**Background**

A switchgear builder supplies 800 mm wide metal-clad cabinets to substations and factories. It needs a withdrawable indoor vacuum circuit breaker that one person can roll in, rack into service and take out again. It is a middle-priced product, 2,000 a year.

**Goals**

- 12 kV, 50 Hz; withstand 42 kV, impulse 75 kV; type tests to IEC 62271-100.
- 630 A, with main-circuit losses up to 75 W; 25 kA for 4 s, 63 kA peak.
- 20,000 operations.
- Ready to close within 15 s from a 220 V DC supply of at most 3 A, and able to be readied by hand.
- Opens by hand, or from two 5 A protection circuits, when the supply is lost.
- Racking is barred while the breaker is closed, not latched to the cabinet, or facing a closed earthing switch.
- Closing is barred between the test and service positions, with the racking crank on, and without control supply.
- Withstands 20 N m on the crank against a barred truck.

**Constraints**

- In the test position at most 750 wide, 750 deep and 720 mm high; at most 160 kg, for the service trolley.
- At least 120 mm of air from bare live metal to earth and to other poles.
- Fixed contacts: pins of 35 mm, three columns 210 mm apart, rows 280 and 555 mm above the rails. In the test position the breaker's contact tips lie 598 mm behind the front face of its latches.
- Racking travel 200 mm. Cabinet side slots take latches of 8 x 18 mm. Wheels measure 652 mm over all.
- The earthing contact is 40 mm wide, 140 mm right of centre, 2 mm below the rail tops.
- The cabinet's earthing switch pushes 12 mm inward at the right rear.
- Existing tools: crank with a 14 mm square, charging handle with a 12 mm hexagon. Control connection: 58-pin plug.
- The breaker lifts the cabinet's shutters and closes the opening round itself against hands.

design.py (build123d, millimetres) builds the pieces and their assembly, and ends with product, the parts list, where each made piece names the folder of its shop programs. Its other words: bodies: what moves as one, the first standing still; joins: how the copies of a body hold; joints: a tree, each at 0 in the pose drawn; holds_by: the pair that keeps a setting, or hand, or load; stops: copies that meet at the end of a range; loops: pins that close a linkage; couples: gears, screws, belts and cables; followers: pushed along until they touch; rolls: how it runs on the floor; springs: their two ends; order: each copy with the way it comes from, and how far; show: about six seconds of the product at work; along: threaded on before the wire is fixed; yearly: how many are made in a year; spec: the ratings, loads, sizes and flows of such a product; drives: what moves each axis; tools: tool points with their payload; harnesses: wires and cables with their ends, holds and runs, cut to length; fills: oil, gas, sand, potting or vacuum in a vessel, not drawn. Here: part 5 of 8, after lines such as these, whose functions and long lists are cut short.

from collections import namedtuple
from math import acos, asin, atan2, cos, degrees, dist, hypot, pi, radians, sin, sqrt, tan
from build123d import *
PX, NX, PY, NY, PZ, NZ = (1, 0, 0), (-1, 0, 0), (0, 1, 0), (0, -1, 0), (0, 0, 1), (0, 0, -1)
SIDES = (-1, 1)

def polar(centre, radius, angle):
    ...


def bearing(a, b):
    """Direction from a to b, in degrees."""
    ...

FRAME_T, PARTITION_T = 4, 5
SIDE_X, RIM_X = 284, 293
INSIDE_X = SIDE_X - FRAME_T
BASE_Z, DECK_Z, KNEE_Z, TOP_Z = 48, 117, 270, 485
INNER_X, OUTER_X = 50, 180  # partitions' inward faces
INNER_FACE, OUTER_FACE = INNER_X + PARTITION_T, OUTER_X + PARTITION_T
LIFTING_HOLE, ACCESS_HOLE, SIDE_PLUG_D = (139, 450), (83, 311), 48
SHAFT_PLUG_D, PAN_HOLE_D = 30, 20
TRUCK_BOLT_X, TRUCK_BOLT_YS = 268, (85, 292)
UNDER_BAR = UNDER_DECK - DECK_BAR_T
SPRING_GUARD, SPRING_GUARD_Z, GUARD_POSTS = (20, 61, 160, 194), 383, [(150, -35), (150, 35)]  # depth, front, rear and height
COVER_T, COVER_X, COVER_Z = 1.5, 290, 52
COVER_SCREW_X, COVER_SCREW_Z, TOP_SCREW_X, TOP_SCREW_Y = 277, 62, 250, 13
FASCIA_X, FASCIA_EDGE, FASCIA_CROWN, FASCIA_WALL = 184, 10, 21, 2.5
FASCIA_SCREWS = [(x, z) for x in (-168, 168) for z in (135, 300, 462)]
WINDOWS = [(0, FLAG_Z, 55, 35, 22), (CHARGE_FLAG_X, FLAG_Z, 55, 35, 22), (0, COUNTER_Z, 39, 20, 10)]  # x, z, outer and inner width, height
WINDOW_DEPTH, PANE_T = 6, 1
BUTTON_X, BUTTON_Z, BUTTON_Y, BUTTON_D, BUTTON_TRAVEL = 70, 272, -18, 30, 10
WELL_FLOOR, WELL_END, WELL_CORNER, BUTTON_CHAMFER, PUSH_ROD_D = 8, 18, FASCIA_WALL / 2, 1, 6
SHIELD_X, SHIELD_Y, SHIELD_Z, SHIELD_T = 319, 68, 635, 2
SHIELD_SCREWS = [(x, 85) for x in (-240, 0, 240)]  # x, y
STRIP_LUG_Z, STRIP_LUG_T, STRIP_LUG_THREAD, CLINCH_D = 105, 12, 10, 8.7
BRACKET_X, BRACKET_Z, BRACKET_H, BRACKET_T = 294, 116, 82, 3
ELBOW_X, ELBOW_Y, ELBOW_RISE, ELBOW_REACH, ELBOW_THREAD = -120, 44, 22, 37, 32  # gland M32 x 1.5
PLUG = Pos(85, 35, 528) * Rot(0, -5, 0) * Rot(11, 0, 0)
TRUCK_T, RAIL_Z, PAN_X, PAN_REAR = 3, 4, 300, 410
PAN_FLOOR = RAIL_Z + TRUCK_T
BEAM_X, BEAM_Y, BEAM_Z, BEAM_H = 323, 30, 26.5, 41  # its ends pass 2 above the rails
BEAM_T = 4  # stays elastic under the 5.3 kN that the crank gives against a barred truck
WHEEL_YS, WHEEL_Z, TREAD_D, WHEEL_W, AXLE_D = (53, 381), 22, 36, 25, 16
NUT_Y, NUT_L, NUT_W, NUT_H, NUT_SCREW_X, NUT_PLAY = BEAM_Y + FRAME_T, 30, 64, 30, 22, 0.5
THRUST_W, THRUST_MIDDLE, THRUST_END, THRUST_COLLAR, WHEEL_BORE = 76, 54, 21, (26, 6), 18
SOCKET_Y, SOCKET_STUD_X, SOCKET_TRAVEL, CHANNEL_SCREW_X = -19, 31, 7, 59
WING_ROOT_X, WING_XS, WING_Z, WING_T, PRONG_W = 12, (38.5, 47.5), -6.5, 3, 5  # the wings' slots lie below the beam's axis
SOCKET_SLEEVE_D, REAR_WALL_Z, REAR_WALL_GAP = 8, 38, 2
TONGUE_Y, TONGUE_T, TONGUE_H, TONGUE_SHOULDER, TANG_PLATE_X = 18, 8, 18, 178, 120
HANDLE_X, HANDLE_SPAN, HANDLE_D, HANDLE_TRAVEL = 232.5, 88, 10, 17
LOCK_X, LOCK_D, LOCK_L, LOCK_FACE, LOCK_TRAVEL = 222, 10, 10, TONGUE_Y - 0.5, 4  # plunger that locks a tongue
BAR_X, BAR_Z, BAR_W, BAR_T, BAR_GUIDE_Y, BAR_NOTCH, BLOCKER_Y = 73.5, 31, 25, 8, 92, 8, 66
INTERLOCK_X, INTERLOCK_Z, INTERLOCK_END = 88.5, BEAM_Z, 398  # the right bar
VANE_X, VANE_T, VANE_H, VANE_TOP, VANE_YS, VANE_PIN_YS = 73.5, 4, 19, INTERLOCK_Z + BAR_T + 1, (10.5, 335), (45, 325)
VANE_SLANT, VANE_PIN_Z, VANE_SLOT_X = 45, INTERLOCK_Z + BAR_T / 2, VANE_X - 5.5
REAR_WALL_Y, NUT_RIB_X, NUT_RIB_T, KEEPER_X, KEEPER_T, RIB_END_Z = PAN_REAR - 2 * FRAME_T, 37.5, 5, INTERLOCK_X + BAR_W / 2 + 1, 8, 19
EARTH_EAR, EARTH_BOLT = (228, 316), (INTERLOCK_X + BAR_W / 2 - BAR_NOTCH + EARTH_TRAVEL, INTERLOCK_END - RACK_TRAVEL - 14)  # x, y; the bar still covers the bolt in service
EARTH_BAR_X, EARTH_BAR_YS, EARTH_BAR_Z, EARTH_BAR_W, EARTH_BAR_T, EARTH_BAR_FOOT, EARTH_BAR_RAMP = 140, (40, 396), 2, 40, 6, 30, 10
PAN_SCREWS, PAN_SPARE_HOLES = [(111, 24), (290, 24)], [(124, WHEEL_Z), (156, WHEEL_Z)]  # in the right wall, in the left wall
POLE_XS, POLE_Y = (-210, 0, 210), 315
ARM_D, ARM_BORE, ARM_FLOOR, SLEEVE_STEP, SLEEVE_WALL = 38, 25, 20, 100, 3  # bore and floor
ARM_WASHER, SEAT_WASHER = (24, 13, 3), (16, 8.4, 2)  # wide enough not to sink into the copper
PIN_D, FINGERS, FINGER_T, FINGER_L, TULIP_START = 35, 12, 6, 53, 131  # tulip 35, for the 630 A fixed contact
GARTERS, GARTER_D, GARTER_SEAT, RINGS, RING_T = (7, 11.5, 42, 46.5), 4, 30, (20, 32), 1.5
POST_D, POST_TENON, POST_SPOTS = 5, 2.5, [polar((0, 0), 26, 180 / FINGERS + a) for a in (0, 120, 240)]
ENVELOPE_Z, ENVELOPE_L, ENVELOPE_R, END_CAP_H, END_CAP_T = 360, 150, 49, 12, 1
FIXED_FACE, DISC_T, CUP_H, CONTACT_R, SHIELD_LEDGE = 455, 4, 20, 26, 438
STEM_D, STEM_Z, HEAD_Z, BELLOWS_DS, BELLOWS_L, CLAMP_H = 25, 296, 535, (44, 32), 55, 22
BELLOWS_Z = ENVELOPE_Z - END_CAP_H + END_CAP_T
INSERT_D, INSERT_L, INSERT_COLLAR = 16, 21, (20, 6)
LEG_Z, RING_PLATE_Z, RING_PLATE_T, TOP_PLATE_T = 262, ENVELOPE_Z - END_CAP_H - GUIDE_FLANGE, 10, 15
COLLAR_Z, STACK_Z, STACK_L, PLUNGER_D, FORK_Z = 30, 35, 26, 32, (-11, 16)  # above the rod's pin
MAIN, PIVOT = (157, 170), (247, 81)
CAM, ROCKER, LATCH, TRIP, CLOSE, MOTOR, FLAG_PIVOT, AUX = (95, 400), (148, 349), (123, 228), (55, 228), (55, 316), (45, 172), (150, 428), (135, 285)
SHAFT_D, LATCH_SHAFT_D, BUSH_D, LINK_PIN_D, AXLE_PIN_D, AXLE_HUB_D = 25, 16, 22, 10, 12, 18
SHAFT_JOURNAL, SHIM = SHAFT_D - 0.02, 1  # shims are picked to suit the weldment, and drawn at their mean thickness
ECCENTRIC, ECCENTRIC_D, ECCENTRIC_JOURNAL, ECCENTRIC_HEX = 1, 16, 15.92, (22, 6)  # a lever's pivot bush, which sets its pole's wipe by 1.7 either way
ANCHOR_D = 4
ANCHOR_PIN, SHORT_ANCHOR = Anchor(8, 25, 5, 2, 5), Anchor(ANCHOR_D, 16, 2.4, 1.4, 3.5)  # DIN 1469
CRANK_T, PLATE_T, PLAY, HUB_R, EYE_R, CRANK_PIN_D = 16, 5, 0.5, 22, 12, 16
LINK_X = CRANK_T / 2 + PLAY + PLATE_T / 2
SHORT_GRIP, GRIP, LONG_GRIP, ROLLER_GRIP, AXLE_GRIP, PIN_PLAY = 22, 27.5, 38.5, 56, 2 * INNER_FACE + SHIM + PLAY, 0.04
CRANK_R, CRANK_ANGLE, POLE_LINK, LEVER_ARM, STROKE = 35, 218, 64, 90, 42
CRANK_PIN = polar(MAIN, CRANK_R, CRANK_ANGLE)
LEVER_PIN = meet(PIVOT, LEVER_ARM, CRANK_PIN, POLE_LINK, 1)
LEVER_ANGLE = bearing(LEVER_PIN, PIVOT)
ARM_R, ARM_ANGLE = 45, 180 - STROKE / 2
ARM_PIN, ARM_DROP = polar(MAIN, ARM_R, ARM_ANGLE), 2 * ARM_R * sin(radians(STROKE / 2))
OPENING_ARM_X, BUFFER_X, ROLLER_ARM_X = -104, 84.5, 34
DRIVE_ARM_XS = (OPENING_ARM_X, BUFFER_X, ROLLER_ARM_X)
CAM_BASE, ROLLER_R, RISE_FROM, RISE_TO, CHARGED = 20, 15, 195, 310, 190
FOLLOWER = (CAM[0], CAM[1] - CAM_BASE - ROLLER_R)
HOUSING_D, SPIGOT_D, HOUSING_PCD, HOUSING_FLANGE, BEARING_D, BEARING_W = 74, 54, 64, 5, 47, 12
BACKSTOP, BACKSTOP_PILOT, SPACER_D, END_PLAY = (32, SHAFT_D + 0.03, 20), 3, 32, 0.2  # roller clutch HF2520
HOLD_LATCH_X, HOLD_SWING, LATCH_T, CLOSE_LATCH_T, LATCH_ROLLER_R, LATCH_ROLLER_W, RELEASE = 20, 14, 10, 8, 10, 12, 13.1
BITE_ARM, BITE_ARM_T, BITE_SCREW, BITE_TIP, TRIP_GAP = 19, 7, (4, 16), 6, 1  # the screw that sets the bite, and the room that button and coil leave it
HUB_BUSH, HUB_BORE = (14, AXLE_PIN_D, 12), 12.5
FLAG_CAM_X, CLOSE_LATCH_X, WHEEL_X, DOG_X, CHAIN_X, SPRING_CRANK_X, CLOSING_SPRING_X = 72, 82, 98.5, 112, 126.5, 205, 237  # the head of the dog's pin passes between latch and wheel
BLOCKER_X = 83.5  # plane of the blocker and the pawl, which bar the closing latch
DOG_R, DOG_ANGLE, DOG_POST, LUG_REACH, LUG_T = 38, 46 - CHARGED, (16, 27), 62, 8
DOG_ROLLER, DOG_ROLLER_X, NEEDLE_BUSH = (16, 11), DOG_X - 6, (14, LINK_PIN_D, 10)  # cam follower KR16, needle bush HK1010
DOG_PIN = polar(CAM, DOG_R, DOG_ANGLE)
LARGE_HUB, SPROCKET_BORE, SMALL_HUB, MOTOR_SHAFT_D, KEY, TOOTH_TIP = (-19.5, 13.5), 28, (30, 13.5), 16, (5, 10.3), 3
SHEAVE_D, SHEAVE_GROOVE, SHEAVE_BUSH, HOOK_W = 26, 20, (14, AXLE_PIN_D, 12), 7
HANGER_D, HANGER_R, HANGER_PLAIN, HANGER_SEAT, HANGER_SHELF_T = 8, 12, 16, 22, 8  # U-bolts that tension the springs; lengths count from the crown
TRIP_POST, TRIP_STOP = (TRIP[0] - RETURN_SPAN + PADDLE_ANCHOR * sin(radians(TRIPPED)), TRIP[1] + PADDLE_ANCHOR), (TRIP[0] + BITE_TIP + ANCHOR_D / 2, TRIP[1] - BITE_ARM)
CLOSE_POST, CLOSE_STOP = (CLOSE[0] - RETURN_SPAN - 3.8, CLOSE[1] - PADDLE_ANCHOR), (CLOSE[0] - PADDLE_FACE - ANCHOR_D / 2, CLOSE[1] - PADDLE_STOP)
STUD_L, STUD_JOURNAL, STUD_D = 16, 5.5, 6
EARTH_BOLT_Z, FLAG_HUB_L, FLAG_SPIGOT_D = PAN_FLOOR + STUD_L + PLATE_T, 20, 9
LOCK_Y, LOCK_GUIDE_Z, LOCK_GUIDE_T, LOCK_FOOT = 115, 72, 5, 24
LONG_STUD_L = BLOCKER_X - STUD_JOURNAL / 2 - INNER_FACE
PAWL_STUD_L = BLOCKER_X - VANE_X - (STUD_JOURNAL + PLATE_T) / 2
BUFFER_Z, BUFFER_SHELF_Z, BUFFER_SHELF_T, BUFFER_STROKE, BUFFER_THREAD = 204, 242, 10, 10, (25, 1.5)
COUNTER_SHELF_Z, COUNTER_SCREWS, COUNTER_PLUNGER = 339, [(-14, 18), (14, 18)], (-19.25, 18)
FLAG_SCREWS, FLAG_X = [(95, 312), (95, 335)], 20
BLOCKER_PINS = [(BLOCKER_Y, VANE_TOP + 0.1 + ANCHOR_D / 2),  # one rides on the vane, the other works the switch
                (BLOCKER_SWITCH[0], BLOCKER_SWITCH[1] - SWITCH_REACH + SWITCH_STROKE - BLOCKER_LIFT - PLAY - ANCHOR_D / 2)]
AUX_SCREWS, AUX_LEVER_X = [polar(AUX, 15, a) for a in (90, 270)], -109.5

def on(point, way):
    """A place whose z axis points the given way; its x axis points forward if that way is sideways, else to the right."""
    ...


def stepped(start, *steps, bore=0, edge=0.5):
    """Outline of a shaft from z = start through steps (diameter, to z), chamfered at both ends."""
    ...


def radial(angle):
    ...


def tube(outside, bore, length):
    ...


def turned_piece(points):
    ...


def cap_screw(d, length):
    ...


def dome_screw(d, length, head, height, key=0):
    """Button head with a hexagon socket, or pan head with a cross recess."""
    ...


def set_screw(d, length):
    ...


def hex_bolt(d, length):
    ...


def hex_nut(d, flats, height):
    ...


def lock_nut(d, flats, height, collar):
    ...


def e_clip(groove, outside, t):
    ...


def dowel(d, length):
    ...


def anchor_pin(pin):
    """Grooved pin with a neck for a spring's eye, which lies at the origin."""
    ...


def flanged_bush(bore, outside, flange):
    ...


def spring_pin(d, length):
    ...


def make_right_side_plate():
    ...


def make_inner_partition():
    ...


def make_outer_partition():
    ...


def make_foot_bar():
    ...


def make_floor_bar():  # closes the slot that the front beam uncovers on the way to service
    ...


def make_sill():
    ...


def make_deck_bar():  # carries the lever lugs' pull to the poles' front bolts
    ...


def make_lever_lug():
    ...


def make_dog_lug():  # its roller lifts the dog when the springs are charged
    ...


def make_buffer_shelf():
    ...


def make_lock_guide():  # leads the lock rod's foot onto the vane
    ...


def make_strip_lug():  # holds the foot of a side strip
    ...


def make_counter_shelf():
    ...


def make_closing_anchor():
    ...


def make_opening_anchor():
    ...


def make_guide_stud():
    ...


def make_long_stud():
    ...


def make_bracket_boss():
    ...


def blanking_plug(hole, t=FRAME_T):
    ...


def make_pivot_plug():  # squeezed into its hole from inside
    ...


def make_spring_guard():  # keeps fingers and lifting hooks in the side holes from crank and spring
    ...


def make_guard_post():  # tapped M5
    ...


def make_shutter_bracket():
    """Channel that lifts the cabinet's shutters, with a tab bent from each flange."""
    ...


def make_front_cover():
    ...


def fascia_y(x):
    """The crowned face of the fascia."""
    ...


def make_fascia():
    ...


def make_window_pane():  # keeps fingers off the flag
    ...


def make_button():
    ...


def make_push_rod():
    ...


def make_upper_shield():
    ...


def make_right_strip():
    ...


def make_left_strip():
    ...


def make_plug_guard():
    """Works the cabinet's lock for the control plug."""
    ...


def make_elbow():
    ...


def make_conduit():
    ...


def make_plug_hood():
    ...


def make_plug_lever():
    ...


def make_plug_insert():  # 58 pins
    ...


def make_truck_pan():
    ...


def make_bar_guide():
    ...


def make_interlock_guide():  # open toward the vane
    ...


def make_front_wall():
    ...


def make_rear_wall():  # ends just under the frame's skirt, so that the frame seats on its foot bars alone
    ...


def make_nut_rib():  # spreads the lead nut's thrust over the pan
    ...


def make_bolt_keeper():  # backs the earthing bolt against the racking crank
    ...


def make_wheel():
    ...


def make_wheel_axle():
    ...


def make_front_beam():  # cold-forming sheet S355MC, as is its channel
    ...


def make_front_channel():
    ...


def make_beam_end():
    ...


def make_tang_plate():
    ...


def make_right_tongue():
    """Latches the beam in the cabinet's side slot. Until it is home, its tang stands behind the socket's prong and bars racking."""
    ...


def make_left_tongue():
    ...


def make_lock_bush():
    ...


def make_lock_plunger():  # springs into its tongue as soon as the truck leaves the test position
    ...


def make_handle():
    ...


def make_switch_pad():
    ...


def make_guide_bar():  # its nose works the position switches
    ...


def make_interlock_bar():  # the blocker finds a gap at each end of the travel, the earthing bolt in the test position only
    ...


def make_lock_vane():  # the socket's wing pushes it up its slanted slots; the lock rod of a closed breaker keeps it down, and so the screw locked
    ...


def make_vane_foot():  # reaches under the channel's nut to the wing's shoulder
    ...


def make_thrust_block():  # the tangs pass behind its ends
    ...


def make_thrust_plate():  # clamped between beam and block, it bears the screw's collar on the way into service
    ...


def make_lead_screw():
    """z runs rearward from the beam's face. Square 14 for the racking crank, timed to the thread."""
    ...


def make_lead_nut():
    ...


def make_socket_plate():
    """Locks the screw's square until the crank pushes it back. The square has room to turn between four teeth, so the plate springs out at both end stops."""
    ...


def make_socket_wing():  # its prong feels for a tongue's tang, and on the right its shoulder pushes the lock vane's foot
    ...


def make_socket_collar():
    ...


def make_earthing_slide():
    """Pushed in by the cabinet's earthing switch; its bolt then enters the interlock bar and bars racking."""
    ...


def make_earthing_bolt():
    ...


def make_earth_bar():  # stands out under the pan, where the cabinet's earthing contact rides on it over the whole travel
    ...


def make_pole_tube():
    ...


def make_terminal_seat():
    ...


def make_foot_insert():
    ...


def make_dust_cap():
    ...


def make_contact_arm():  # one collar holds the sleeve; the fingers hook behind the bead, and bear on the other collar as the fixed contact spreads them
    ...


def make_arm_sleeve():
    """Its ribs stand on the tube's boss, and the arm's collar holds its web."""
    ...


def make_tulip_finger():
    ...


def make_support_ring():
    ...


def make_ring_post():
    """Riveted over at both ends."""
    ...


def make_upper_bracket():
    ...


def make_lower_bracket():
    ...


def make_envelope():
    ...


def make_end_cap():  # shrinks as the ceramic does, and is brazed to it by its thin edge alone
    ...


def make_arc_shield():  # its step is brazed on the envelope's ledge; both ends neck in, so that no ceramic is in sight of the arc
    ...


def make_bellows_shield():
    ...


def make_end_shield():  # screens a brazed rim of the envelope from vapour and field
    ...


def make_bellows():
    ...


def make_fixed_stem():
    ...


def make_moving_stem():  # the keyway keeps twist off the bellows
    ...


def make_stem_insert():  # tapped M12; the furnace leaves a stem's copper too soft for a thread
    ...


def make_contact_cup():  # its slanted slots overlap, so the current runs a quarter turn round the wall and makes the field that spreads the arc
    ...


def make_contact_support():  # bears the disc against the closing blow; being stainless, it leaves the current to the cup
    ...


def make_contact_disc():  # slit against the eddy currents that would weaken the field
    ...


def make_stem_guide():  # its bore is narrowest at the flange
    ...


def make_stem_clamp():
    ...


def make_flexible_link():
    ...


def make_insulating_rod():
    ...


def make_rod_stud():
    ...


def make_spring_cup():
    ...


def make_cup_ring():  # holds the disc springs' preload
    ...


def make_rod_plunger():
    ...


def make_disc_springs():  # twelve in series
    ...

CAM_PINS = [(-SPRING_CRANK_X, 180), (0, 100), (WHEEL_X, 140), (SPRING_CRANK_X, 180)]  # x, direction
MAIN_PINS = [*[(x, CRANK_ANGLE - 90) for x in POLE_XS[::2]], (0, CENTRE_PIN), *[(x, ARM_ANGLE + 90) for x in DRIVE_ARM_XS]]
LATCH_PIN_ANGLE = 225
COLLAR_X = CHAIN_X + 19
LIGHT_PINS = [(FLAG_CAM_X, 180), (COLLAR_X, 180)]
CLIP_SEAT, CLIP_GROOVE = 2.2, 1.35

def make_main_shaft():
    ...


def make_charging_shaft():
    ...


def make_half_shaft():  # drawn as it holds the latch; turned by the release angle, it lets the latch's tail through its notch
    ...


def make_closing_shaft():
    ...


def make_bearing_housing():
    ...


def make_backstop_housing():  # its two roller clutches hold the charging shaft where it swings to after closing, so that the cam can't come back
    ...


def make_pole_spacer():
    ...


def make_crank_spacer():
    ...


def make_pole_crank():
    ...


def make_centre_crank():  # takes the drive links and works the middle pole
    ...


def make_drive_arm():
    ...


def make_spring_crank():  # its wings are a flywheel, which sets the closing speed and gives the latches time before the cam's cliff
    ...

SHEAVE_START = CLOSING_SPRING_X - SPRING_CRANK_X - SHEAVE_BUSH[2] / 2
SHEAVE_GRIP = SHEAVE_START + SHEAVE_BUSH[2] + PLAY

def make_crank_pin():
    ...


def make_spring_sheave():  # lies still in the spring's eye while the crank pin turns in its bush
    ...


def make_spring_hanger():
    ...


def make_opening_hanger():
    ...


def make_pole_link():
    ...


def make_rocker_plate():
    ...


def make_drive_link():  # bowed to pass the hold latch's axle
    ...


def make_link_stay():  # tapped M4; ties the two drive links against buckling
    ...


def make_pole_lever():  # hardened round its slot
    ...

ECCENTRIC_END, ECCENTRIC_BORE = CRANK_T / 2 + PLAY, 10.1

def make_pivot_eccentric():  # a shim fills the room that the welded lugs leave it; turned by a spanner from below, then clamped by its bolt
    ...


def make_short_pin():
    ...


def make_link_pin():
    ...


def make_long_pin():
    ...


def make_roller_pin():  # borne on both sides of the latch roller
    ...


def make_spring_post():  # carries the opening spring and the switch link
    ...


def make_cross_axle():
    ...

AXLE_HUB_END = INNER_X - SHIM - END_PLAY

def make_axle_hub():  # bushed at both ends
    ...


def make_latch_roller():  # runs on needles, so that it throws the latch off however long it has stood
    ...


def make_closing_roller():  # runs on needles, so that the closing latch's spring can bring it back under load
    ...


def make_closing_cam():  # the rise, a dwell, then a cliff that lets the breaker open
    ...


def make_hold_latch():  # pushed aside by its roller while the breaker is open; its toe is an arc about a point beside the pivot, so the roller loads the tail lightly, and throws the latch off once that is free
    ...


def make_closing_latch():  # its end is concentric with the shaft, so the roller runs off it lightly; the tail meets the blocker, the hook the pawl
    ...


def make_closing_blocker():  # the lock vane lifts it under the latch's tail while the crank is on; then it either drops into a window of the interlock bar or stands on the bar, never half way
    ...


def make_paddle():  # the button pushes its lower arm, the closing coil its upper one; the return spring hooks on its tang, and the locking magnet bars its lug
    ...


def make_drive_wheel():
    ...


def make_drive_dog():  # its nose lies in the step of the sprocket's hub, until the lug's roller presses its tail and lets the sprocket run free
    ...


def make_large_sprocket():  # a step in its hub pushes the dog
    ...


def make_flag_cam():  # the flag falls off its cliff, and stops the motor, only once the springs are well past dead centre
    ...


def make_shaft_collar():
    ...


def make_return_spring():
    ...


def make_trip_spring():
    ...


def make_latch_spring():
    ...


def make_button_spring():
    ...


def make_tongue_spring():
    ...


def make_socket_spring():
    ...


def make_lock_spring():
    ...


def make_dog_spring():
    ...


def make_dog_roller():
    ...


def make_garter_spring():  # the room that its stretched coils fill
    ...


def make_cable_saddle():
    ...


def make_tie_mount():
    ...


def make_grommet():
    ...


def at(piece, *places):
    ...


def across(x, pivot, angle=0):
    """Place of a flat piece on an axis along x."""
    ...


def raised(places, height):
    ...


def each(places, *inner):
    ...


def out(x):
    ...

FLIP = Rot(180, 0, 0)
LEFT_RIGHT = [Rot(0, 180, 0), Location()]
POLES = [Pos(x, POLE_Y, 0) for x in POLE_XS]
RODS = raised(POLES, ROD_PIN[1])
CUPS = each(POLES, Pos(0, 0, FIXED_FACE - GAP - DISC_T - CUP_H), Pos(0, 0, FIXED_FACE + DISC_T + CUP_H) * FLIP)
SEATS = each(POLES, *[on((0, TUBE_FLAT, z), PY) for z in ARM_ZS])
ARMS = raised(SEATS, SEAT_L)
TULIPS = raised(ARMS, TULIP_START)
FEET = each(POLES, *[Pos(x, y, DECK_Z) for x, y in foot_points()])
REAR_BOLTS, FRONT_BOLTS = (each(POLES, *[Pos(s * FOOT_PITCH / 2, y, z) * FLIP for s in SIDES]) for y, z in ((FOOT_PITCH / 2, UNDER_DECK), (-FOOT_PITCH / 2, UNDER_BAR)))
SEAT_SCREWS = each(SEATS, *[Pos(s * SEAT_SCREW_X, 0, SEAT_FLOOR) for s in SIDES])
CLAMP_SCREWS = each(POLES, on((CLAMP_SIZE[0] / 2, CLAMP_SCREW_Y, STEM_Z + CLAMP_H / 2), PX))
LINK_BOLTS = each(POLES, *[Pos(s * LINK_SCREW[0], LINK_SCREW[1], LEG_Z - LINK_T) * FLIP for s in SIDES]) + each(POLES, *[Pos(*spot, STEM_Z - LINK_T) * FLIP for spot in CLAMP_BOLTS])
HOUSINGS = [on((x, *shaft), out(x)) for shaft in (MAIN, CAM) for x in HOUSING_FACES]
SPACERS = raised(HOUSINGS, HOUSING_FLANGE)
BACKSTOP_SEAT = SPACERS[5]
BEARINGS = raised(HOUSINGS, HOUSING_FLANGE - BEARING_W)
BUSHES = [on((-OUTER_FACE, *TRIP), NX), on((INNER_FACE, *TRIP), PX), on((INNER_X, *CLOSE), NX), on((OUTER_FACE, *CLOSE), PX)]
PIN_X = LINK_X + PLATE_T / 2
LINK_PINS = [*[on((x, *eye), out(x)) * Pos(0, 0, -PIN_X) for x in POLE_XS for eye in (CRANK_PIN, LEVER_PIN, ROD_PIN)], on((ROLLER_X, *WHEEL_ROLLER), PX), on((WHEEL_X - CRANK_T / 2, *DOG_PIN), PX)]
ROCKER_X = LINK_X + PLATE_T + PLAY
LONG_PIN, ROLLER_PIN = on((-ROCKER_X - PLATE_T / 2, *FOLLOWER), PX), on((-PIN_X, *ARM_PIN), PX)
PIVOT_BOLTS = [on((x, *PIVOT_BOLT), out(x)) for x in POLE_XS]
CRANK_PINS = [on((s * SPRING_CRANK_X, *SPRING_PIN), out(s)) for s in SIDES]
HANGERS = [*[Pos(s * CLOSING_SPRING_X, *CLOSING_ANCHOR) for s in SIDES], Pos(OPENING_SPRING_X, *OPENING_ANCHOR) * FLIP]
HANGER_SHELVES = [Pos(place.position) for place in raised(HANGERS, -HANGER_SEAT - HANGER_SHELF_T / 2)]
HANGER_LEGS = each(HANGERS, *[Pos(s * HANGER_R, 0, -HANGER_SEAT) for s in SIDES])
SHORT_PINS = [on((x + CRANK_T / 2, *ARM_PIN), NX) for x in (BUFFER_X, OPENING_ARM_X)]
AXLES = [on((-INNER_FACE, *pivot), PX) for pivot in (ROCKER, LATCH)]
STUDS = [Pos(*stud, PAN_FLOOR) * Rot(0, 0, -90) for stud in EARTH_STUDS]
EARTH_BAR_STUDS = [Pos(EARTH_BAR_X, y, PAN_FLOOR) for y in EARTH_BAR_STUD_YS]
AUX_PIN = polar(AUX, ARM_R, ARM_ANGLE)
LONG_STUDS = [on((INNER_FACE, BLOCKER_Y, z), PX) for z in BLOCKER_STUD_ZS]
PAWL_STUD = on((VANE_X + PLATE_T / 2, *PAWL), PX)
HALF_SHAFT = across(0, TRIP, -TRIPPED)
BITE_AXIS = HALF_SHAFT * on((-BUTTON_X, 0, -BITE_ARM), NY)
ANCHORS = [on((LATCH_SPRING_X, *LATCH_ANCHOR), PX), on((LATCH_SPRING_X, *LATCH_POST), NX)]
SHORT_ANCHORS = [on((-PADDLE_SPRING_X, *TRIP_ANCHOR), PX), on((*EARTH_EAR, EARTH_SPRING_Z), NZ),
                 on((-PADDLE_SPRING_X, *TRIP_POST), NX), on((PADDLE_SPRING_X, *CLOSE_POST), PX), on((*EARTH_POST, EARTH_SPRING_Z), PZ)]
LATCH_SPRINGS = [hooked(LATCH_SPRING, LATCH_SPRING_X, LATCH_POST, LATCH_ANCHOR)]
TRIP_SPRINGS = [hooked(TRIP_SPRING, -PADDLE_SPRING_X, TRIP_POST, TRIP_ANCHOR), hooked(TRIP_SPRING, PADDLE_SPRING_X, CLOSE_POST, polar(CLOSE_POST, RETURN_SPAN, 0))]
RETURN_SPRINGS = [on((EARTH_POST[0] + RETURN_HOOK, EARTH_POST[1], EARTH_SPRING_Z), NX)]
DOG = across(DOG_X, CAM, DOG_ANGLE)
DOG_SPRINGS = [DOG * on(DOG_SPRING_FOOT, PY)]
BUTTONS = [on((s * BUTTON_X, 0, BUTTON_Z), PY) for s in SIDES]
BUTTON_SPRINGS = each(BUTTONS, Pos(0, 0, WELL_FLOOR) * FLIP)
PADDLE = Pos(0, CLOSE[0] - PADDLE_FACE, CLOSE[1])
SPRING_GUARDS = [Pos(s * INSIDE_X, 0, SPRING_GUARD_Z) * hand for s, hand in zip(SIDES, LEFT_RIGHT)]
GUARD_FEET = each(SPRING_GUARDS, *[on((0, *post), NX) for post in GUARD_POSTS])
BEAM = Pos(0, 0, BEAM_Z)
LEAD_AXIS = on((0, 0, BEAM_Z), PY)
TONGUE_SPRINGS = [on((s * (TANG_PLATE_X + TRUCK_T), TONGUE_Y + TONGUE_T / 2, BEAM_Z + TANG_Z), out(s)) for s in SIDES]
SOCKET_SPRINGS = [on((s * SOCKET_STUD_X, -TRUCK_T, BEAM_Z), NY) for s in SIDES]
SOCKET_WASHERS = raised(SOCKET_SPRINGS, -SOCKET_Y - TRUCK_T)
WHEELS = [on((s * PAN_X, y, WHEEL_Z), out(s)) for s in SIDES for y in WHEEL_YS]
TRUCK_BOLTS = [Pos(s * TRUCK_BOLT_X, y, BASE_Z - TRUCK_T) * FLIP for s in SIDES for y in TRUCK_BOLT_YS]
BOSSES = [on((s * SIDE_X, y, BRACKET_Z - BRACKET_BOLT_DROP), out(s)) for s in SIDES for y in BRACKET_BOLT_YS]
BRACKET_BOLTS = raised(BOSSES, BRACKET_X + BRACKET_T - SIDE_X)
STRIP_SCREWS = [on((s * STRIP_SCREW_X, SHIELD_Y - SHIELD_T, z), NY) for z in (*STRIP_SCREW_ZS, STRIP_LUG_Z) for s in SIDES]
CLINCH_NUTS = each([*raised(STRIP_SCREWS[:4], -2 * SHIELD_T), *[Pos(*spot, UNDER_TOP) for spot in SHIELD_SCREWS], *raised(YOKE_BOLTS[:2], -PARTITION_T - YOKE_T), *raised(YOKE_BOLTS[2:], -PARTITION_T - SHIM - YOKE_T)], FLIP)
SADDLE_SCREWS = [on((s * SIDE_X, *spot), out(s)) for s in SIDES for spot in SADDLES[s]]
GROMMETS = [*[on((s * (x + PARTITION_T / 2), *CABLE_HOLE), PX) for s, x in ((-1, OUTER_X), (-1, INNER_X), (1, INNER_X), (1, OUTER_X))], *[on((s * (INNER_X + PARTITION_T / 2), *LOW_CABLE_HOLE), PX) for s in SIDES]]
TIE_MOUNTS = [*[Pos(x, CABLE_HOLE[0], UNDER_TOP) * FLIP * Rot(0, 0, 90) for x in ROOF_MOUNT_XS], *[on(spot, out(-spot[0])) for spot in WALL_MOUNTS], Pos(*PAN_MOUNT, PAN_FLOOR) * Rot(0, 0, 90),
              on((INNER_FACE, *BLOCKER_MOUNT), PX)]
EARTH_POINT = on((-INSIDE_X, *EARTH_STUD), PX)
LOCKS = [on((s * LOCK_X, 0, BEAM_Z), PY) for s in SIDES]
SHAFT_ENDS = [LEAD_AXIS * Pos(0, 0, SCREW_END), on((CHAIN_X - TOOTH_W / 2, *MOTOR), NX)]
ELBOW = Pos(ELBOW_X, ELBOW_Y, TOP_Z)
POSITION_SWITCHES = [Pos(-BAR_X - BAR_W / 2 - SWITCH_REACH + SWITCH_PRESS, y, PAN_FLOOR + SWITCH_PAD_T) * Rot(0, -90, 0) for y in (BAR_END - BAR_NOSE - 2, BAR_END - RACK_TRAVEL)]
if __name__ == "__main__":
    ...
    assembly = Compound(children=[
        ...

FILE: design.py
        *at(make_right_side_plate(), Pos(SIDE_X - FRAME_T / 2, 0, 0)),  # Right side plate
        *at(make_inner_partition(), *[Pos(s * (INNER_X + PARTITION_T / 2), 0, 0) for s in SIDES]),  # Inner partition
        *at(make_outer_partition(), *[Pos(s * (OUTER_X + PARTITION_T / 2), 0, 0) for s in SIDES]),  # Outer partition
        *at(make_foot_bar(), *[Pos(s * TRUCK_BOLT_X, 0, BASE_Z) for s in SIDES]),  # Foot bar
        *at(make_floor_bar(), Pos(0, 0, BASE_Z)),  # Floor bar
        *at(make_sill()),  # Sill
        *at(make_deck_bar(), Pos(0, 0, UNDER_BAR)),  # Deck bar
        *at(make_lever_lug(), *[Pos(place.position) for place in each(PIVOT_BOLTS, Pos(0, 0, -LINK_X), Pos(0, 0, LINK_X + ECCENTRIC_HEX[1] + SHIM))]),  # Lever lug
        *at(make_dog_lug(), across(DOG_ROLLER_X - LUG_T / 2, CAM)),  # Dog lug
        *at(make_buffer_shelf(), Pos(BUFFER_X, ARM_PIN[0], BUFFER_SHELF_Z)),  # Buffer shelf
        *at(make_lock_guide(), Pos(0, LOCK_Y, LOCK_GUIDE_Z)),  # Lock guide
        *at(make_strip_lug(), *each([Pos(0, SHIELD_Y, STRIP_LUG_Z)], *LEFT_RIGHT)),  # Strip lug
        *at(make_counter_shelf(), Pos(0, 0, COUNTER_SHELF_Z)),  # Counter shelf
        *at(make_closing_anchor(), *[place * hand for place, hand in zip(HANGER_SHELVES, LEFT_RIGHT)]),  # Closing anchor
        *at(make_opening_anchor(), HANGER_SHELVES[2]),  # Opening anchor
        *at(make_guide_stud(), *STUDS),  # Guide stud
        *at(make_long_stud(), *LONG_STUDS),  # Long stud
        *at(make_bracket_boss(), *BOSSES),  # Bracket boss
        *at(hex_nut(10, 17, 8), *each(TRUCK_BOLTS, FLIP * Pos(0, 0, TRUCK_T + FRAME_T) * Rot(0, 0, 30))),  # Weld nut
        *at(blanking_plug(SIDE_PLUG_D), *[on((s * SIDE_X, *MAIN), out(s)) for s in SIDES]),  # Side plug
        *at(blanking_plug(SHAFT_PLUG_D), *[on((s * SIDE_X, *CAM), out(s)) for s in SIDES]),  # Shaft plug
        *at(make_pivot_plug(), *[on((s * INSIDE_X, *PIVOT), out(-s)) for s in SIDES]),  # Pivot plug
        *at(make_guard_post(), *GUARD_FEET),  # Guard post
        *at(make_spring_guard(), *SPRING_GUARDS),  # Spring guard
        *at(dome_screw(5, 10, 9.5, 2.75, 3), *raised(GUARD_FEET, SPRING_GUARD[0])),  # Guard screw
        *at(make_shutter_bracket(), *[Pos(s * BRACKET_X, 0, BRACKET_Z) * hand for s, hand in zip(SIDES, LEFT_RIGHT)]),  # Shutter bracket
        *at(tube(16, 8.4, 1.6), *BRACKET_BOLTS),  # Bracket washer
        *at(hex_bolt(8, 16), *raised(BRACKET_BOLTS, 1.6)),  # Bracket bolt
        *at(make_cable_saddle(), *each(SADDLE_SCREWS, Pos(0, 0, -FRAME_T) * FLIP)),  # Cable saddle
        *at(tube(10, 5.3, 1), *SADDLE_SCREWS),  # Saddle washer
        *at(dome_screw(5, 10, 9.5, 3.7), *raised(SADDLE_SCREWS, 1)),  # Saddle screw
        *at(make_tie_mount(), *TIE_MOUNTS),  # Tie mount
        *at(make_grommet(), *GROMMETS),  # Grommet
        *at(turned_piece(stepped(0, (14, 4), (6, 16))), EARTH_POINT),  # Earth stud
        *at(tube(12, 6.4, 1.6), *raised([EARTH_POINT], 4)),  # Earth washer
        *at(hex_nut(6, 10, 5.2), *raised([EARTH_POINT], 5.6)),  # Earth nut

        *at(make_front_cover()),  # Front cover
        *at(dome_screw(6, 8, 10.5, 3.3, 4), *[on((s * COVER_SCREW_X, 0, COVER_SCREW_Z), NY) for s in SIDES]),  # Cover screw
        *at(dome_screw(4, 8, 7.6, 2.2, 2.5), *[Pos(s * TOP_SCREW_X, TOP_SCREW_Y, TOP_Z + COVER_T) for s in SIDES]),  # Cover top screw
        *at(make_fascia()),  # Fascia
        *at(make_window_pane(), *[on((x, fascia_y(x) + WINDOW_DEPTH + FASCIA_WALL, z), PY) for x, z, *_ in WINDOWS[:2]]),  # Window pane
        *at(dome_screw(3.5, 9.5, 6.6, 2.9), *[on((x, COVER_T, z), PY) for x, z in FASCIA_SCREWS]),  # Fascia screw
        *at(make_button(), *raised(BUTTONS[:1], BUTTON_Y)),  # Open button
        *at(make_button(), *raised(BUTTONS[1:], BUTTON_Y)),  # Close button
        *at(make_push_rod(), *BUTTONS),  # Push rod
        *at(make_button_spring(), *BUTTON_SPRINGS),  # Button spring
        *at(make_upper_shield()),  # Upper shield
        *at(make_plug_guard()),  # Plug guard
        *at(cap_screw(6, 10), *[Pos(x, y, TOP_Z + SHIELD_T) for x, y in SHIELD_SCREWS]),  # Shield screw
        *at(make_left_strip()),  # Left strip
        *at(make_right_strip()),  # Right strip
        *at(turned_piece(stepped(-0.9, (CLINCH_D, 0), (11, 4), bore=6, edge=0)), *CLINCH_NUTS),  # Clinch nut
        *at(tube(12, 6.4, 1.6), *STRIP_SCREWS),  # Small washer
        *at(cap_screw(6, 12), *raised(STRIP_SCREWS, 1.6)),  # Strip screw
        *at(make_elbow(), ELBOW),  # Elbow
        *at(hex_nut(ELBOW_THREAD, 41, 7), ELBOW * Pos(0, 0, -FRAME_T) * FLIP),  # Elbow nut
        *at(make_conduit()),  # Conduit
        *at(make_plug_hood(), PLUG),  # Plug hood
        *at(make_plug_lever(), PLUG),  # Plug lever
        *at(make_plug_insert(), PLUG),  # Plug insert

        *at(make_truck_pan()),  # Truck pan
        *at(make_front_wall(), Pos(0, BEAM_Y, 0)),  # Front wall
        *at(make_bar_guide(), Pos(-BAR_X, BAR_GUIDE_Y, 0)),  # Bar guide
        *at(make_interlock_guide(), Pos(0, BAR_GUIDE_Y, 0)),  # Interlock guide
        *at(make_rear_wall(), Pos(0, REAR_WALL_Y, 0)),  # Rear wall
        *at(make_nut_rib(), *[Pos(s * NUT_RIB_X, 0, 0) for s in SIDES]),  # Nut rib
        *at(make_bolt_keeper(), Pos(KEEPER_X, 0, 0)),  # Bolt keeper
        *at(make_wheel(), *raised(WHEELS, 1)),  # Wheel
        *at(make_wheel_axle(), *WHEELS),  # Wheel axle
        *at(tube(WHEEL_BORE, AXLE_D, WHEEL_W - 5), *raised(WHEELS, 1)),  # Wheel bush
        *at(tube(24, 13, 2.5), *each(WHEELS, Pos(0, 0, -TRUCK_T) * FLIP)),  # Axle washer
        *at(lock_nut(12, 18, 10.8, 14.4), *each(WHEELS, Pos(0, 0, -TRUCK_T - 2.5) * FLIP)),  # Axle nut
        *at(cap_screw(10, 16), *TRUCK_BOLTS),  # Truck bolt
        *at(blanking_plug(PAN_HOLE_D, TRUCK_T), *raised(TRUCK_BOLTS, BASE_Z - TRUCK_T - RAIL_Z)),  # Pan plug
        *at(make_front_beam(), BEAM),  # Front beam
        *at(make_front_channel(), BEAM),  # Front channel
        *at(dome_screw(4, 12, 8, 3.1), on((CHANNEL_SCREW_X, -TRUCK_T, BEAM_Z), NY)),  # Channel screw
        *at(hex_nut(4, 7, 3.2), on((CHANNEL_SCREW_X, BEAM_T, BEAM_Z), PY)),  # Channel nut
        *at(make_beam_end(), *[Pos(s * (BEAM_X - BEAM_T / 2), 0, BEAM_Z) for s in SIDES]),  # Beam end
        *at(make_tang_plate(), *[Pos(s * (TANG_PLATE_X + TRUCK_T / 2), 0, BEAM_Z) for s in SIDES]),  # Tang plate
        *at(make_left_tongue(), Pos(0, TONGUE_Y, BEAM_Z)),  # Left tongue
        *at(make_right_tongue(), Pos(0, TONGUE_Y, BEAM_Z)),  # Right tongue
        *at(make_tongue_spring(), *TONGUE_SPRINGS),  # Tongue spring
        *at(make_lock_bush(), *LOCKS),  # Lock bush
        *at(make_lock_plunger(), *LOCKS),  # Lock plunger
        *at(make_lock_spring(), *raised(LOCKS, BEAM_T)),  # Lock spring
        *at(dowel(ANCHOR_D, 18), *raised(LOCKS, LOCK_FACE)),  # Release pin
        *at(make_handle(), *[Pos(s * HANDLE_X, 0, BEAM_Z) for s in SIDES]),  # Handle
        *at(dome_screw(6, 16, 10.5, 3.3, 4), *[on((s * HANDLE_X + k * HANDLE_SPAN / 2, TONGUE_Y + TONGUE_T, BEAM_Z), PY) for s in SIDES for k in SIDES]),  # Handle screw
        *at(make_guide_bar(), Pos(-BAR_X, 0, BAR_Z)),  # Guide bar
        *at(make_interlock_bar(), Pos(INTERLOCK_X, 0, INTERLOCK_Z)),  # Interlock bar
        *at(make_lock_vane(), Pos(VANE_X, 0, 0)),  # Lock vane

        *at(make_vane_foot(), Pos(0, VANE_YS[0], 0)),  # Vane foot
        *at(turned_piece([(0, -16), (ANCHOR_D / 2, -16), (ANCHOR_D / 2, 0), (3.5, 0), (3.5, 2.4, 2), (0, 2.4)]), *[on((VANE_X - VANE_T / 2, y, VANE_PIN_Z), NX) for y in VANE_PIN_YS]),  # Vane pin
        *at(make_switch_pad(), *POSITION_SWITCHES),  # Switch pad
        *at(make_thrust_block(), BEAM),  # Thrust block
        *at(make_thrust_plate(), Pos(0, BEAM_T, BEAM_Z)),  # Thrust plate
        *at(make_lead_screw(), LEAD_AXIS),  # Lead screw
        *at(make_lead_nut(), LEAD_AXIS * Pos(0, 0, NUT_Y)),  # Lead nut
        *at(cap_screw(8, 20), *[on((s * NUT_SCREW_X, BEAM_Y, BEAM_Z), NY) for s in SIDES]),  # Nut screw
        *at(tube(23, 8.4, 4), *SHAFT_ENDS),  # End washer
        *at(cap_screw(8, 16), *raised(SHAFT_ENDS, 4)),  # End screw
        *at(make_socket_plate(), Pos(0, SOCKET_Y, BEAM_Z)),  # Socket plate
        *at(make_socket_collar(), on((0, SOCKET_Y, BEAM_Z), NY)),  # Socket collar
        *at(make_socket_wing(), *each([Pos(0, 0, BEAM_Z + WING_Z)], *LEFT_RIGHT)),  # Socket wing
        *at(tube(SOCKET_SLEEVE_D, 6.2, -SOCKET_Y - TRUCK_T), *SOCKET_SPRINGS),  # Socket sleeve
        *at(tube(14, 6.4, 1.5), *SOCKET_WASHERS),  # Socket washer
        *at(cap_screw(6, 35), *raised(SOCKET_WASHERS, 1.5)),  # Socket stud
        *at(make_socket_spring(), *SOCKET_SPRINGS),  # Socket spring
        *at(make_earthing_slide(), Pos(0, 0, PAN_FLOOR + STUD_L)),  # Earthing slide
        *at(make_earthing_bolt(), Pos(0, EARTH_BOLT[1], EARTH_BOLT_Z)),  # Earthing bolt
        *at(make_earth_bar(), Pos(EARTH_BAR_X, 0, 0)),  # Earth bar
        *at(dowel(10, 20), *EARTH_BAR_STUDS),  # Earth bar stud
        *at(tube(23, 10.5, 2.5), *raised(EARTH_BAR_STUDS, EARTH_BAR_T)),  # Earth bar washer
        *at(hex_nut(10, 16, 8.4), *raised(EARTH_BAR_STUDS, EARTH_BAR_T + 2.5)),  # Earth bar nut
        *at(tube(12, 6.4, 1.6), *[on((PAN_X, *spot), PX) for spot in PAN_SCREWS]),  # Pan washer
        *at(dome_screw(6, 12, 12, 4.6), *[on((PAN_X + 1.6, *spot), PX) for spot in PAN_SCREWS]),  # Pan screw
        *at(hex_nut(6, 10, 5.2), *[on((PAN_X - TRUCK_T, *spot), NX) for spot in PAN_SCREWS]),  # Pan nut

        *at(make_pole_tube(), *POLES),  # Pole tube
        *at(make_terminal_seat(), *SEATS),  # Terminal seat
        *at(make_foot_insert(), *FEET),  # Foot insert
        *at(tube(23, 10.5, 2.5), *REAR_BOLTS, *FRONT_BOLTS),  # Pole washer
        *at(hex_bolt(10, 20), *raised(REAR_BOLTS, 2.5)),  # Pole bolt
        *at(hex_bolt(10, 30), *raised(FRONT_BOLTS, 2.5)),  # Deck bar bolt
        *at(make_dust_cap(), *POLES),  # Dust cap
        *at(tube(*SEAT_WASHER), *SEAT_SCREWS, *CLAMP_SCREWS),  # Seat washer
        *at(cap_screw(8, 40), *raised(SEAT_SCREWS, SEAT_WASHER[2])),  # Seat screw
        *at(make_arm_sleeve(), *ARMS),  # Arm sleeve
        *at(make_contact_arm(), *ARMS),  # Contact arm
        *at(tube(*ARM_WASHER), *raised(ARMS, ARM_FLOOR)),  # Arm washer
        *at(cap_screw(12, 45), *raised(ARMS, ARM_FLOOR + ARM_WASHER[2])),  # Arm screw
        *at(make_tulip_finger(), *each(TULIPS, *PolarLocations(0, FINGERS))),  # Tulip finger
        *at(make_support_ring(), *each(TULIPS, *[Pos(0, 0, z) for z in RINGS])),  # Support ring
        *at(make_ring_post(), *each(TULIPS, *[Pos(*spot) for spot in POST_SPOTS])),  # Ring post
        *at(make_garter_spring(), *each(TULIPS, *[Pos(0, 0, z) for z in GARTERS])),  # Garter spring
        *at(make_upper_bracket(), *POLES),  # Upper bracket
        *at(make_lower_bracket(), *POLES),  # Lower bracket
        *at(tube(29, 13, 3), *raised(POLES, HEAD_Z + TOP_PLATE_T)),  # Conical washer
        *at(hex_bolt(12, 40), *raised(POLES, HEAD_Z + TOP_PLATE_T + 3)),  # Stem bolt
        *at(make_envelope(), *raised(POLES, ENVELOPE_Z)),  # Envelope
        *at(make_end_cap(), *each(POLES, Pos(0, 0, ENVELOPE_Z) * FLIP, Pos(0, 0, ENVELOPE_Z + ENVELOPE_L))),  # End cap
        *at(make_arc_shield(), *raised(POLES, SHIELD_LEDGE)),  # Arc shield
        *at(make_end_shield(), *each(POLES, Pos(0, 0, BELLOWS_Z) * FLIP, Pos(0, 0, ENVELOPE_Z + ENVELOPE_L + END_CAP_H - END_CAP_T))),  # End shield
        *at(make_bellows(), *raised(POLES, BELLOWS_Z)),  # Bellows
        *at(make_bellows_shield(), *raised(POLES, BELLOWS_Z + BELLOWS_L)),  # Bellows shield
        *at(make_fixed_stem(), *POLES),  # Fixed stem
        *at(make_moving_stem(), *POLES),  # Moving stem
        *at(make_stem_insert(), *each(POLES, Pos(0, 0, STEM_Z), Pos(0, 0, HEAD_Z - INSERT_COLLAR[1] - PLAY) * FLIP)),  # Stem insert
        *at(make_contact_cup(), *CUPS),  # Contact cup
        *at(make_contact_support(), *raised(CUPS, CUP_H)),  # Contact support
        *at(make_contact_disc(), *raised(CUPS, CUP_H)),  # Contact disc
        *at(make_stem_guide(), *POLES),  # Stem guide
        *at(make_stem_clamp(), *raised(POLES, STEM_Z)),  # Stem clamp
        *at(cap_screw(8, 40), *raised(CLAMP_SCREWS, SEAT_WASHER[2])),  # Clamp screw
        *at(make_flexible_link(), *POLES),  # Flexible link
        *at(tube(18, 8.4, 2), *LINK_BOLTS),  # Link washer
        *at(hex_bolt(8, 20), *raised(LINK_BOLTS, 2)),  # Link bolt
        *at(hex_nut(12, 18, 6), *each(POLES, Pos(0, 0, STEM_Z - INSERT_COLLAR[1]) * FLIP)),  # Rod nut
        *at(make_insulating_rod(), *POLES),  # Insulating rod
        *at(make_rod_stud(), *POLES),  # Rod stud
        *at(make_spring_cup(), *RODS),  # Spring cup
        *at(make_disc_springs(), *raised(RODS, STACK_Z)),  # Disc springs
        *at(make_rod_plunger(), *RODS),  # Rod plunger
        *at(make_cup_ring(), *RODS),  # Cup ring

        *at(make_bearing_housing(), *HOUSINGS),  # Bearing housing
        *at(cap_screw(5, 10), *each([seat for seat in SPACERS if seat is not BACKSTOP_SEAT], *PolarLocations(HOUSING_PCD / 2, 3))),  # Housing screw
        *at(make_backstop_housing(), BACKSTOP_SEAT),  # Backstop housing
        *at(tube(*BACKSTOP), *[BACKSTOP_SEAT * Pos(0, 0, z) for z in (PLAY, BACKSTOP[2] + 3 * PLAY)]),  # Backstop clutch
        *at(cap_screw(5, 16), *each(raised([BACKSTOP_SEAT], HOUSING_FLANGE), *PolarLocations(HOUSING_PCD / 2, 3))),  # Backstop screw
        *at(make_pole_spacer(), SPACERS[0], SPACERS[3]),  # Pole spacer
        *at(make_crank_spacer(), SPACERS[4], SPACERS[7]),  # Crank spacer
        *at(tube(35, SHAFT_D, SHIM), *[on((s * (x - CRANK_T / 2 - END_PLAY), *shaft), out(-s)) for x, shaft in ((POLE_XS[2], MAIN), (SPRING_CRANK_X, CAM)) for s in SIDES]),  # Shaft shim
        *at(tube(BEARING_D, 32.5, BEARING_W), *BEARINGS),  # Bearing outer ring
        *at(tube(32, SHAFT_D, BEARING_W), *BEARINGS),  # Bearing inner ring
        *at(make_main_shaft(), across(0, MAIN)),  # Main shaft
        *at(make_pole_crank(), *[across(x, MAIN, CRANK_ANGLE) for x in POLE_XS[::2]]),  # Pole crank
        *at(make_centre_crank(), across(0, MAIN)),  # Centre crank
        *at(make_drive_arm(), *[across(x, MAIN, ARM_ANGLE) for x in DRIVE_ARM_XS]),  # Drive arm
        *at(spring_pin(8, 36), *[on((x, *shaft), radial(a)) for shaft, pins in ((MAIN, MAIN_PINS), (CAM, CAM_PINS)) for x, a in pins]),  # Cross pin
        *at(spring_pin(4, 28), on((CLOSE_LATCH_X, *CLOSE), radial(LATCH_PIN_ANGLE))),  # Latch pin
        *at(spring_pin(4, 36), *[on((x, *CAM), radial(a)) for x, a in LIGHT_PINS]),  # Collar pin
        *at(make_pole_link(), *[across(x + s * LINK_X, CRANK_PIN, bearing(CRANK_PIN, LEVER_PIN)) for x in POLE_XS for s in SIDES]),  # Pole link
        *at(make_pole_lever(), *[across(x, PIVOT, LEVER_ANGLE) for x in POLE_XS]),  # Pole lever
        *at(make_pivot_eccentric(), *[on((x, *PIVOT), out(x)) for x in POLE_XS]),  # Pivot eccentric
        *at(tube(16, LINK_PIN_D, SHIM), *raised(PIVOT_BOLTS, ECCENTRIC_END + ECCENTRIC_HEX[1])),  # Pivot shim
        *at(hex_bolt(10, 50), *each(raised(PIVOT_BOLTS, -PIN_X), FLIP)),  # Pivot bolt
        *at(lock_nut(10, 16, 8.4, 11.4), *raised(PIVOT_BOLTS, PIN_X + ECCENTRIC_HEX[1] + SHIM)),  # Pivot nut
        *at(make_link_pin(), *LINK_PINS),  # Link pin
        *at(make_long_pin(), LONG_PIN),  # Long pin
        *at(make_roller_pin(), ROLLER_PIN),  # Roller pin
        *at(make_short_pin(), SHORT_PINS[0]),  # Short pin
        *at(make_spring_post(), SHORT_PINS[1]),  # Spring post
        *at(make_cross_axle(), *AXLES),  # Cross axle
        *at(e_clip(8, 16, 1), *raised(LINK_PINS, GRIP), *raised([LONG_PIN], LONG_GRIP), *raised([ROLLER_PIN], ROLLER_GRIP), *raised(SHORT_PINS, SHORT_GRIP), *raised(AXLES, AXLE_GRIP),
            *raised(CRANK_PINS, SHEAVE_GRIP)),  # Pin clip
        *at(e_clip(4, 9, 0.7), *raised(STUDS, STUD_L + STUD_JOURNAL), *raised(BUTTONS, WELL_END), on((AUX_LEVER_X - 8.5, *AUX_PIN), NX),
            *raised(LONG_STUDS, LONG_STUD_L + STUD_JOURNAL), *raised([PAWL_STUD], PAWL_STUD_L + STUD_JOURNAL)),  # Small clip
        *at(e_clip(12, 23, 1.3), *raised(BUSHES[2:], CLIP_SEAT)),  # Shaft clip
        *at(make_drive_link(), *[across(s * LINK_X, FOLLOWER) for s in SIDES]),  # Drive link
        *at(make_link_stay(), *[on((0, *spot), PX) for spot in FLAG_SCREWS]),  # Link stay
        *at(tube(2 * ROLLER_R, LINK_PIN_D, 15), on((-7.5, *FOLLOWER), PX)),  # Cam roller
        *at(make_latch_roller(), on((PIN_X, *ARM_PIN), PX)),  # Latch roller
        *at(tube(*NEEDLE_BUSH), on((PIN_X + (LATCH_ROLLER_W - NEEDLE_BUSH[2]) / 2, *ARM_PIN), PX)),  # Latch needle bush
        *at(make_closing_roller(), LINK_PINS[-2]),  # Closing roller
        *at(tube(*NEEDLE_BUSH), LINK_PINS[-2] * Pos(0, 0, PLAY)),  # Needle bush
        *at(make_rocker_plate(), *[across(s * ROCKER_X, ROCKER, bearing(ROCKER, FOLLOWER)) for s in SIDES]),  # Rocker plate
        *at(make_axle_hub(), *raised(AXLES, INNER_FACE)),  # Axle hub
        *at(tube(*HUB_BUSH), *[on((s * (AXLE_HUB_END - PLAY), *pivot), out(-s)) for pivot in (ROCKER, LATCH) for s in SIDES]),  # Hub bush
        *at(tube(AXLE_HUB_D, AXLE_PIN_D, SHIM), *[on((s * INNER_X, *pivot), out(-s)) for pivot in (ROCKER, LATCH) for s in SIDES], *raised(AXLES, 2 * INNER_FACE)),  # Axle shim
        *at(make_hold_latch(), across(HOLD_LATCH_X, LATCH)),  # Hold latch
        *at(make_half_shaft(), HALF_SHAFT),  # Half shaft
        *at(set_screw(*BITE_SCREW), BITE_AXIS * Pos(0, 0, BITE_SCREW[1] - BITE_TIP)),  # Bite screw
        *at(hex_nut(4, 7, 3.2), BITE_AXIS * Pos(0, 0, BITE_ARM_T / 2)),  # Bite nut
        *at(make_closing_shaft(), across(0, CLOSE)),  # Closing shaft
        *at(make_closing_latch(), across(CLOSE_LATCH_X, CLOSE)),  # Closing latch
        *at(make_closing_blocker(), Pos(BLOCKER_X, BLOCKER_Y, 0)),  # Closing blocker
        *at(dowel(ANCHOR_D, 16), *[on((BLOCKER_X + PLATE_T / 2, *pin), NX) for pin in BLOCKER_PINS]),  # Blocker pin
        *at(make_paddle(), PADDLE),  # Paddle
        *at(flanged_bush(LATCH_SHAFT_D, BUSH_D, 28), *BUSHES),  # Flanged bush
        *at(dowel(ANCHOR_D, 24), on((-INNER_X, *TRIP_STOP), NX), on((INNER_X, *CLOSE_STOP), PX)),  # Paddle stop
        *at(anchor_pin(ANCHOR_PIN), *ANCHORS),  # Anchor pin
        *at(anchor_pin(SHORT_ANCHOR), *SHORT_ANCHORS),  # Short anchor
        *at(make_return_spring(), *RETURN_SPRINGS),  # Return spring
        *at(make_trip_spring(), *TRIP_SPRINGS),  # Trip spring
        *at(make_latch_spring(), *LATCH_SPRINGS),  # Latch spring
        *at(make_charging_shaft(), across(0, CAM)),  # Charging shaft
        *at(make_closing_cam(), across(0, CAM)),  # Closing cam
        *at(make_flag_cam(), across(FLAG_CAM_X, CAM)),  # Flag cam
        *at(make_drive_wheel(), across(WHEEL_X, CAM)),  # Drive wheel
        *at(make_drive_dog(), DOG),  # Drive dog
        *at(tube(16, LINK_PIN_D, 1), on((DOG_X + LATCH_T / 2, *DOG_PIN), PX)),  # Dog shim
        *at(make_dog_spring(), *DOG_SPRINGS),  # Dog spring
        *at(dowel(LINK_PIN_D, 26), DOG * on((WHEEL_X - CRANK_T / 2 - DOG_X, *DOG_POST), PX)),  # Dog post
        *at(make_dog_roller(), on((DOG_ROLLER_X, *polar(CAM, LUG_REACH, 90)), PX)),  # Dog roller
        *at(hex_nut(6, 10, 5.2), on((DOG_ROLLER_X - LUG_T, *polar(CAM, LUG_REACH, 90)), NX)),  # Dog roller nut
        *at(make_large_sprocket(), across(CHAIN_X, CAM)),  # Large sprocket
        *at(tube(SPROCKET_BORE, SHAFT_D + 0.06, 30), on((CHAIN_X - 18, *CAM), PX)),  # Sprocket bush
        *at(make_shaft_collar(), across(COLLAR_X, CAM)),  # Shaft collar
        *at(make_spring_crank(), *[across(s * SPRING_CRANK_X, CAM, 270) for s in SIDES]),  # Spring crank
        *at(make_crank_pin(), *CRANK_PINS),  # Crank pin
        *at(make_spring_sheave(), *raised(CRANK_PINS, SHEAVE_START)),  # Spring sheave
        *at(tube(*SHEAVE_BUSH), *raised(CRANK_PINS, SHEAVE_START)),  # Sheave bush
        *at(make_spring_hanger(), *HANGERS[:2]),  # Spring hanger
        *at(make_opening_hanger(), HANGERS[2]),  # Opening hanger
        *at(hex_nut(8, 13, 6.8), *each(raised(HANGER_LEGS, -HANGER_SHELF_T), FLIP)),  # Hanger nut
        *at(hex_nut(8, 13, 4), *HANGER_LEGS),  # Hanger lock nut
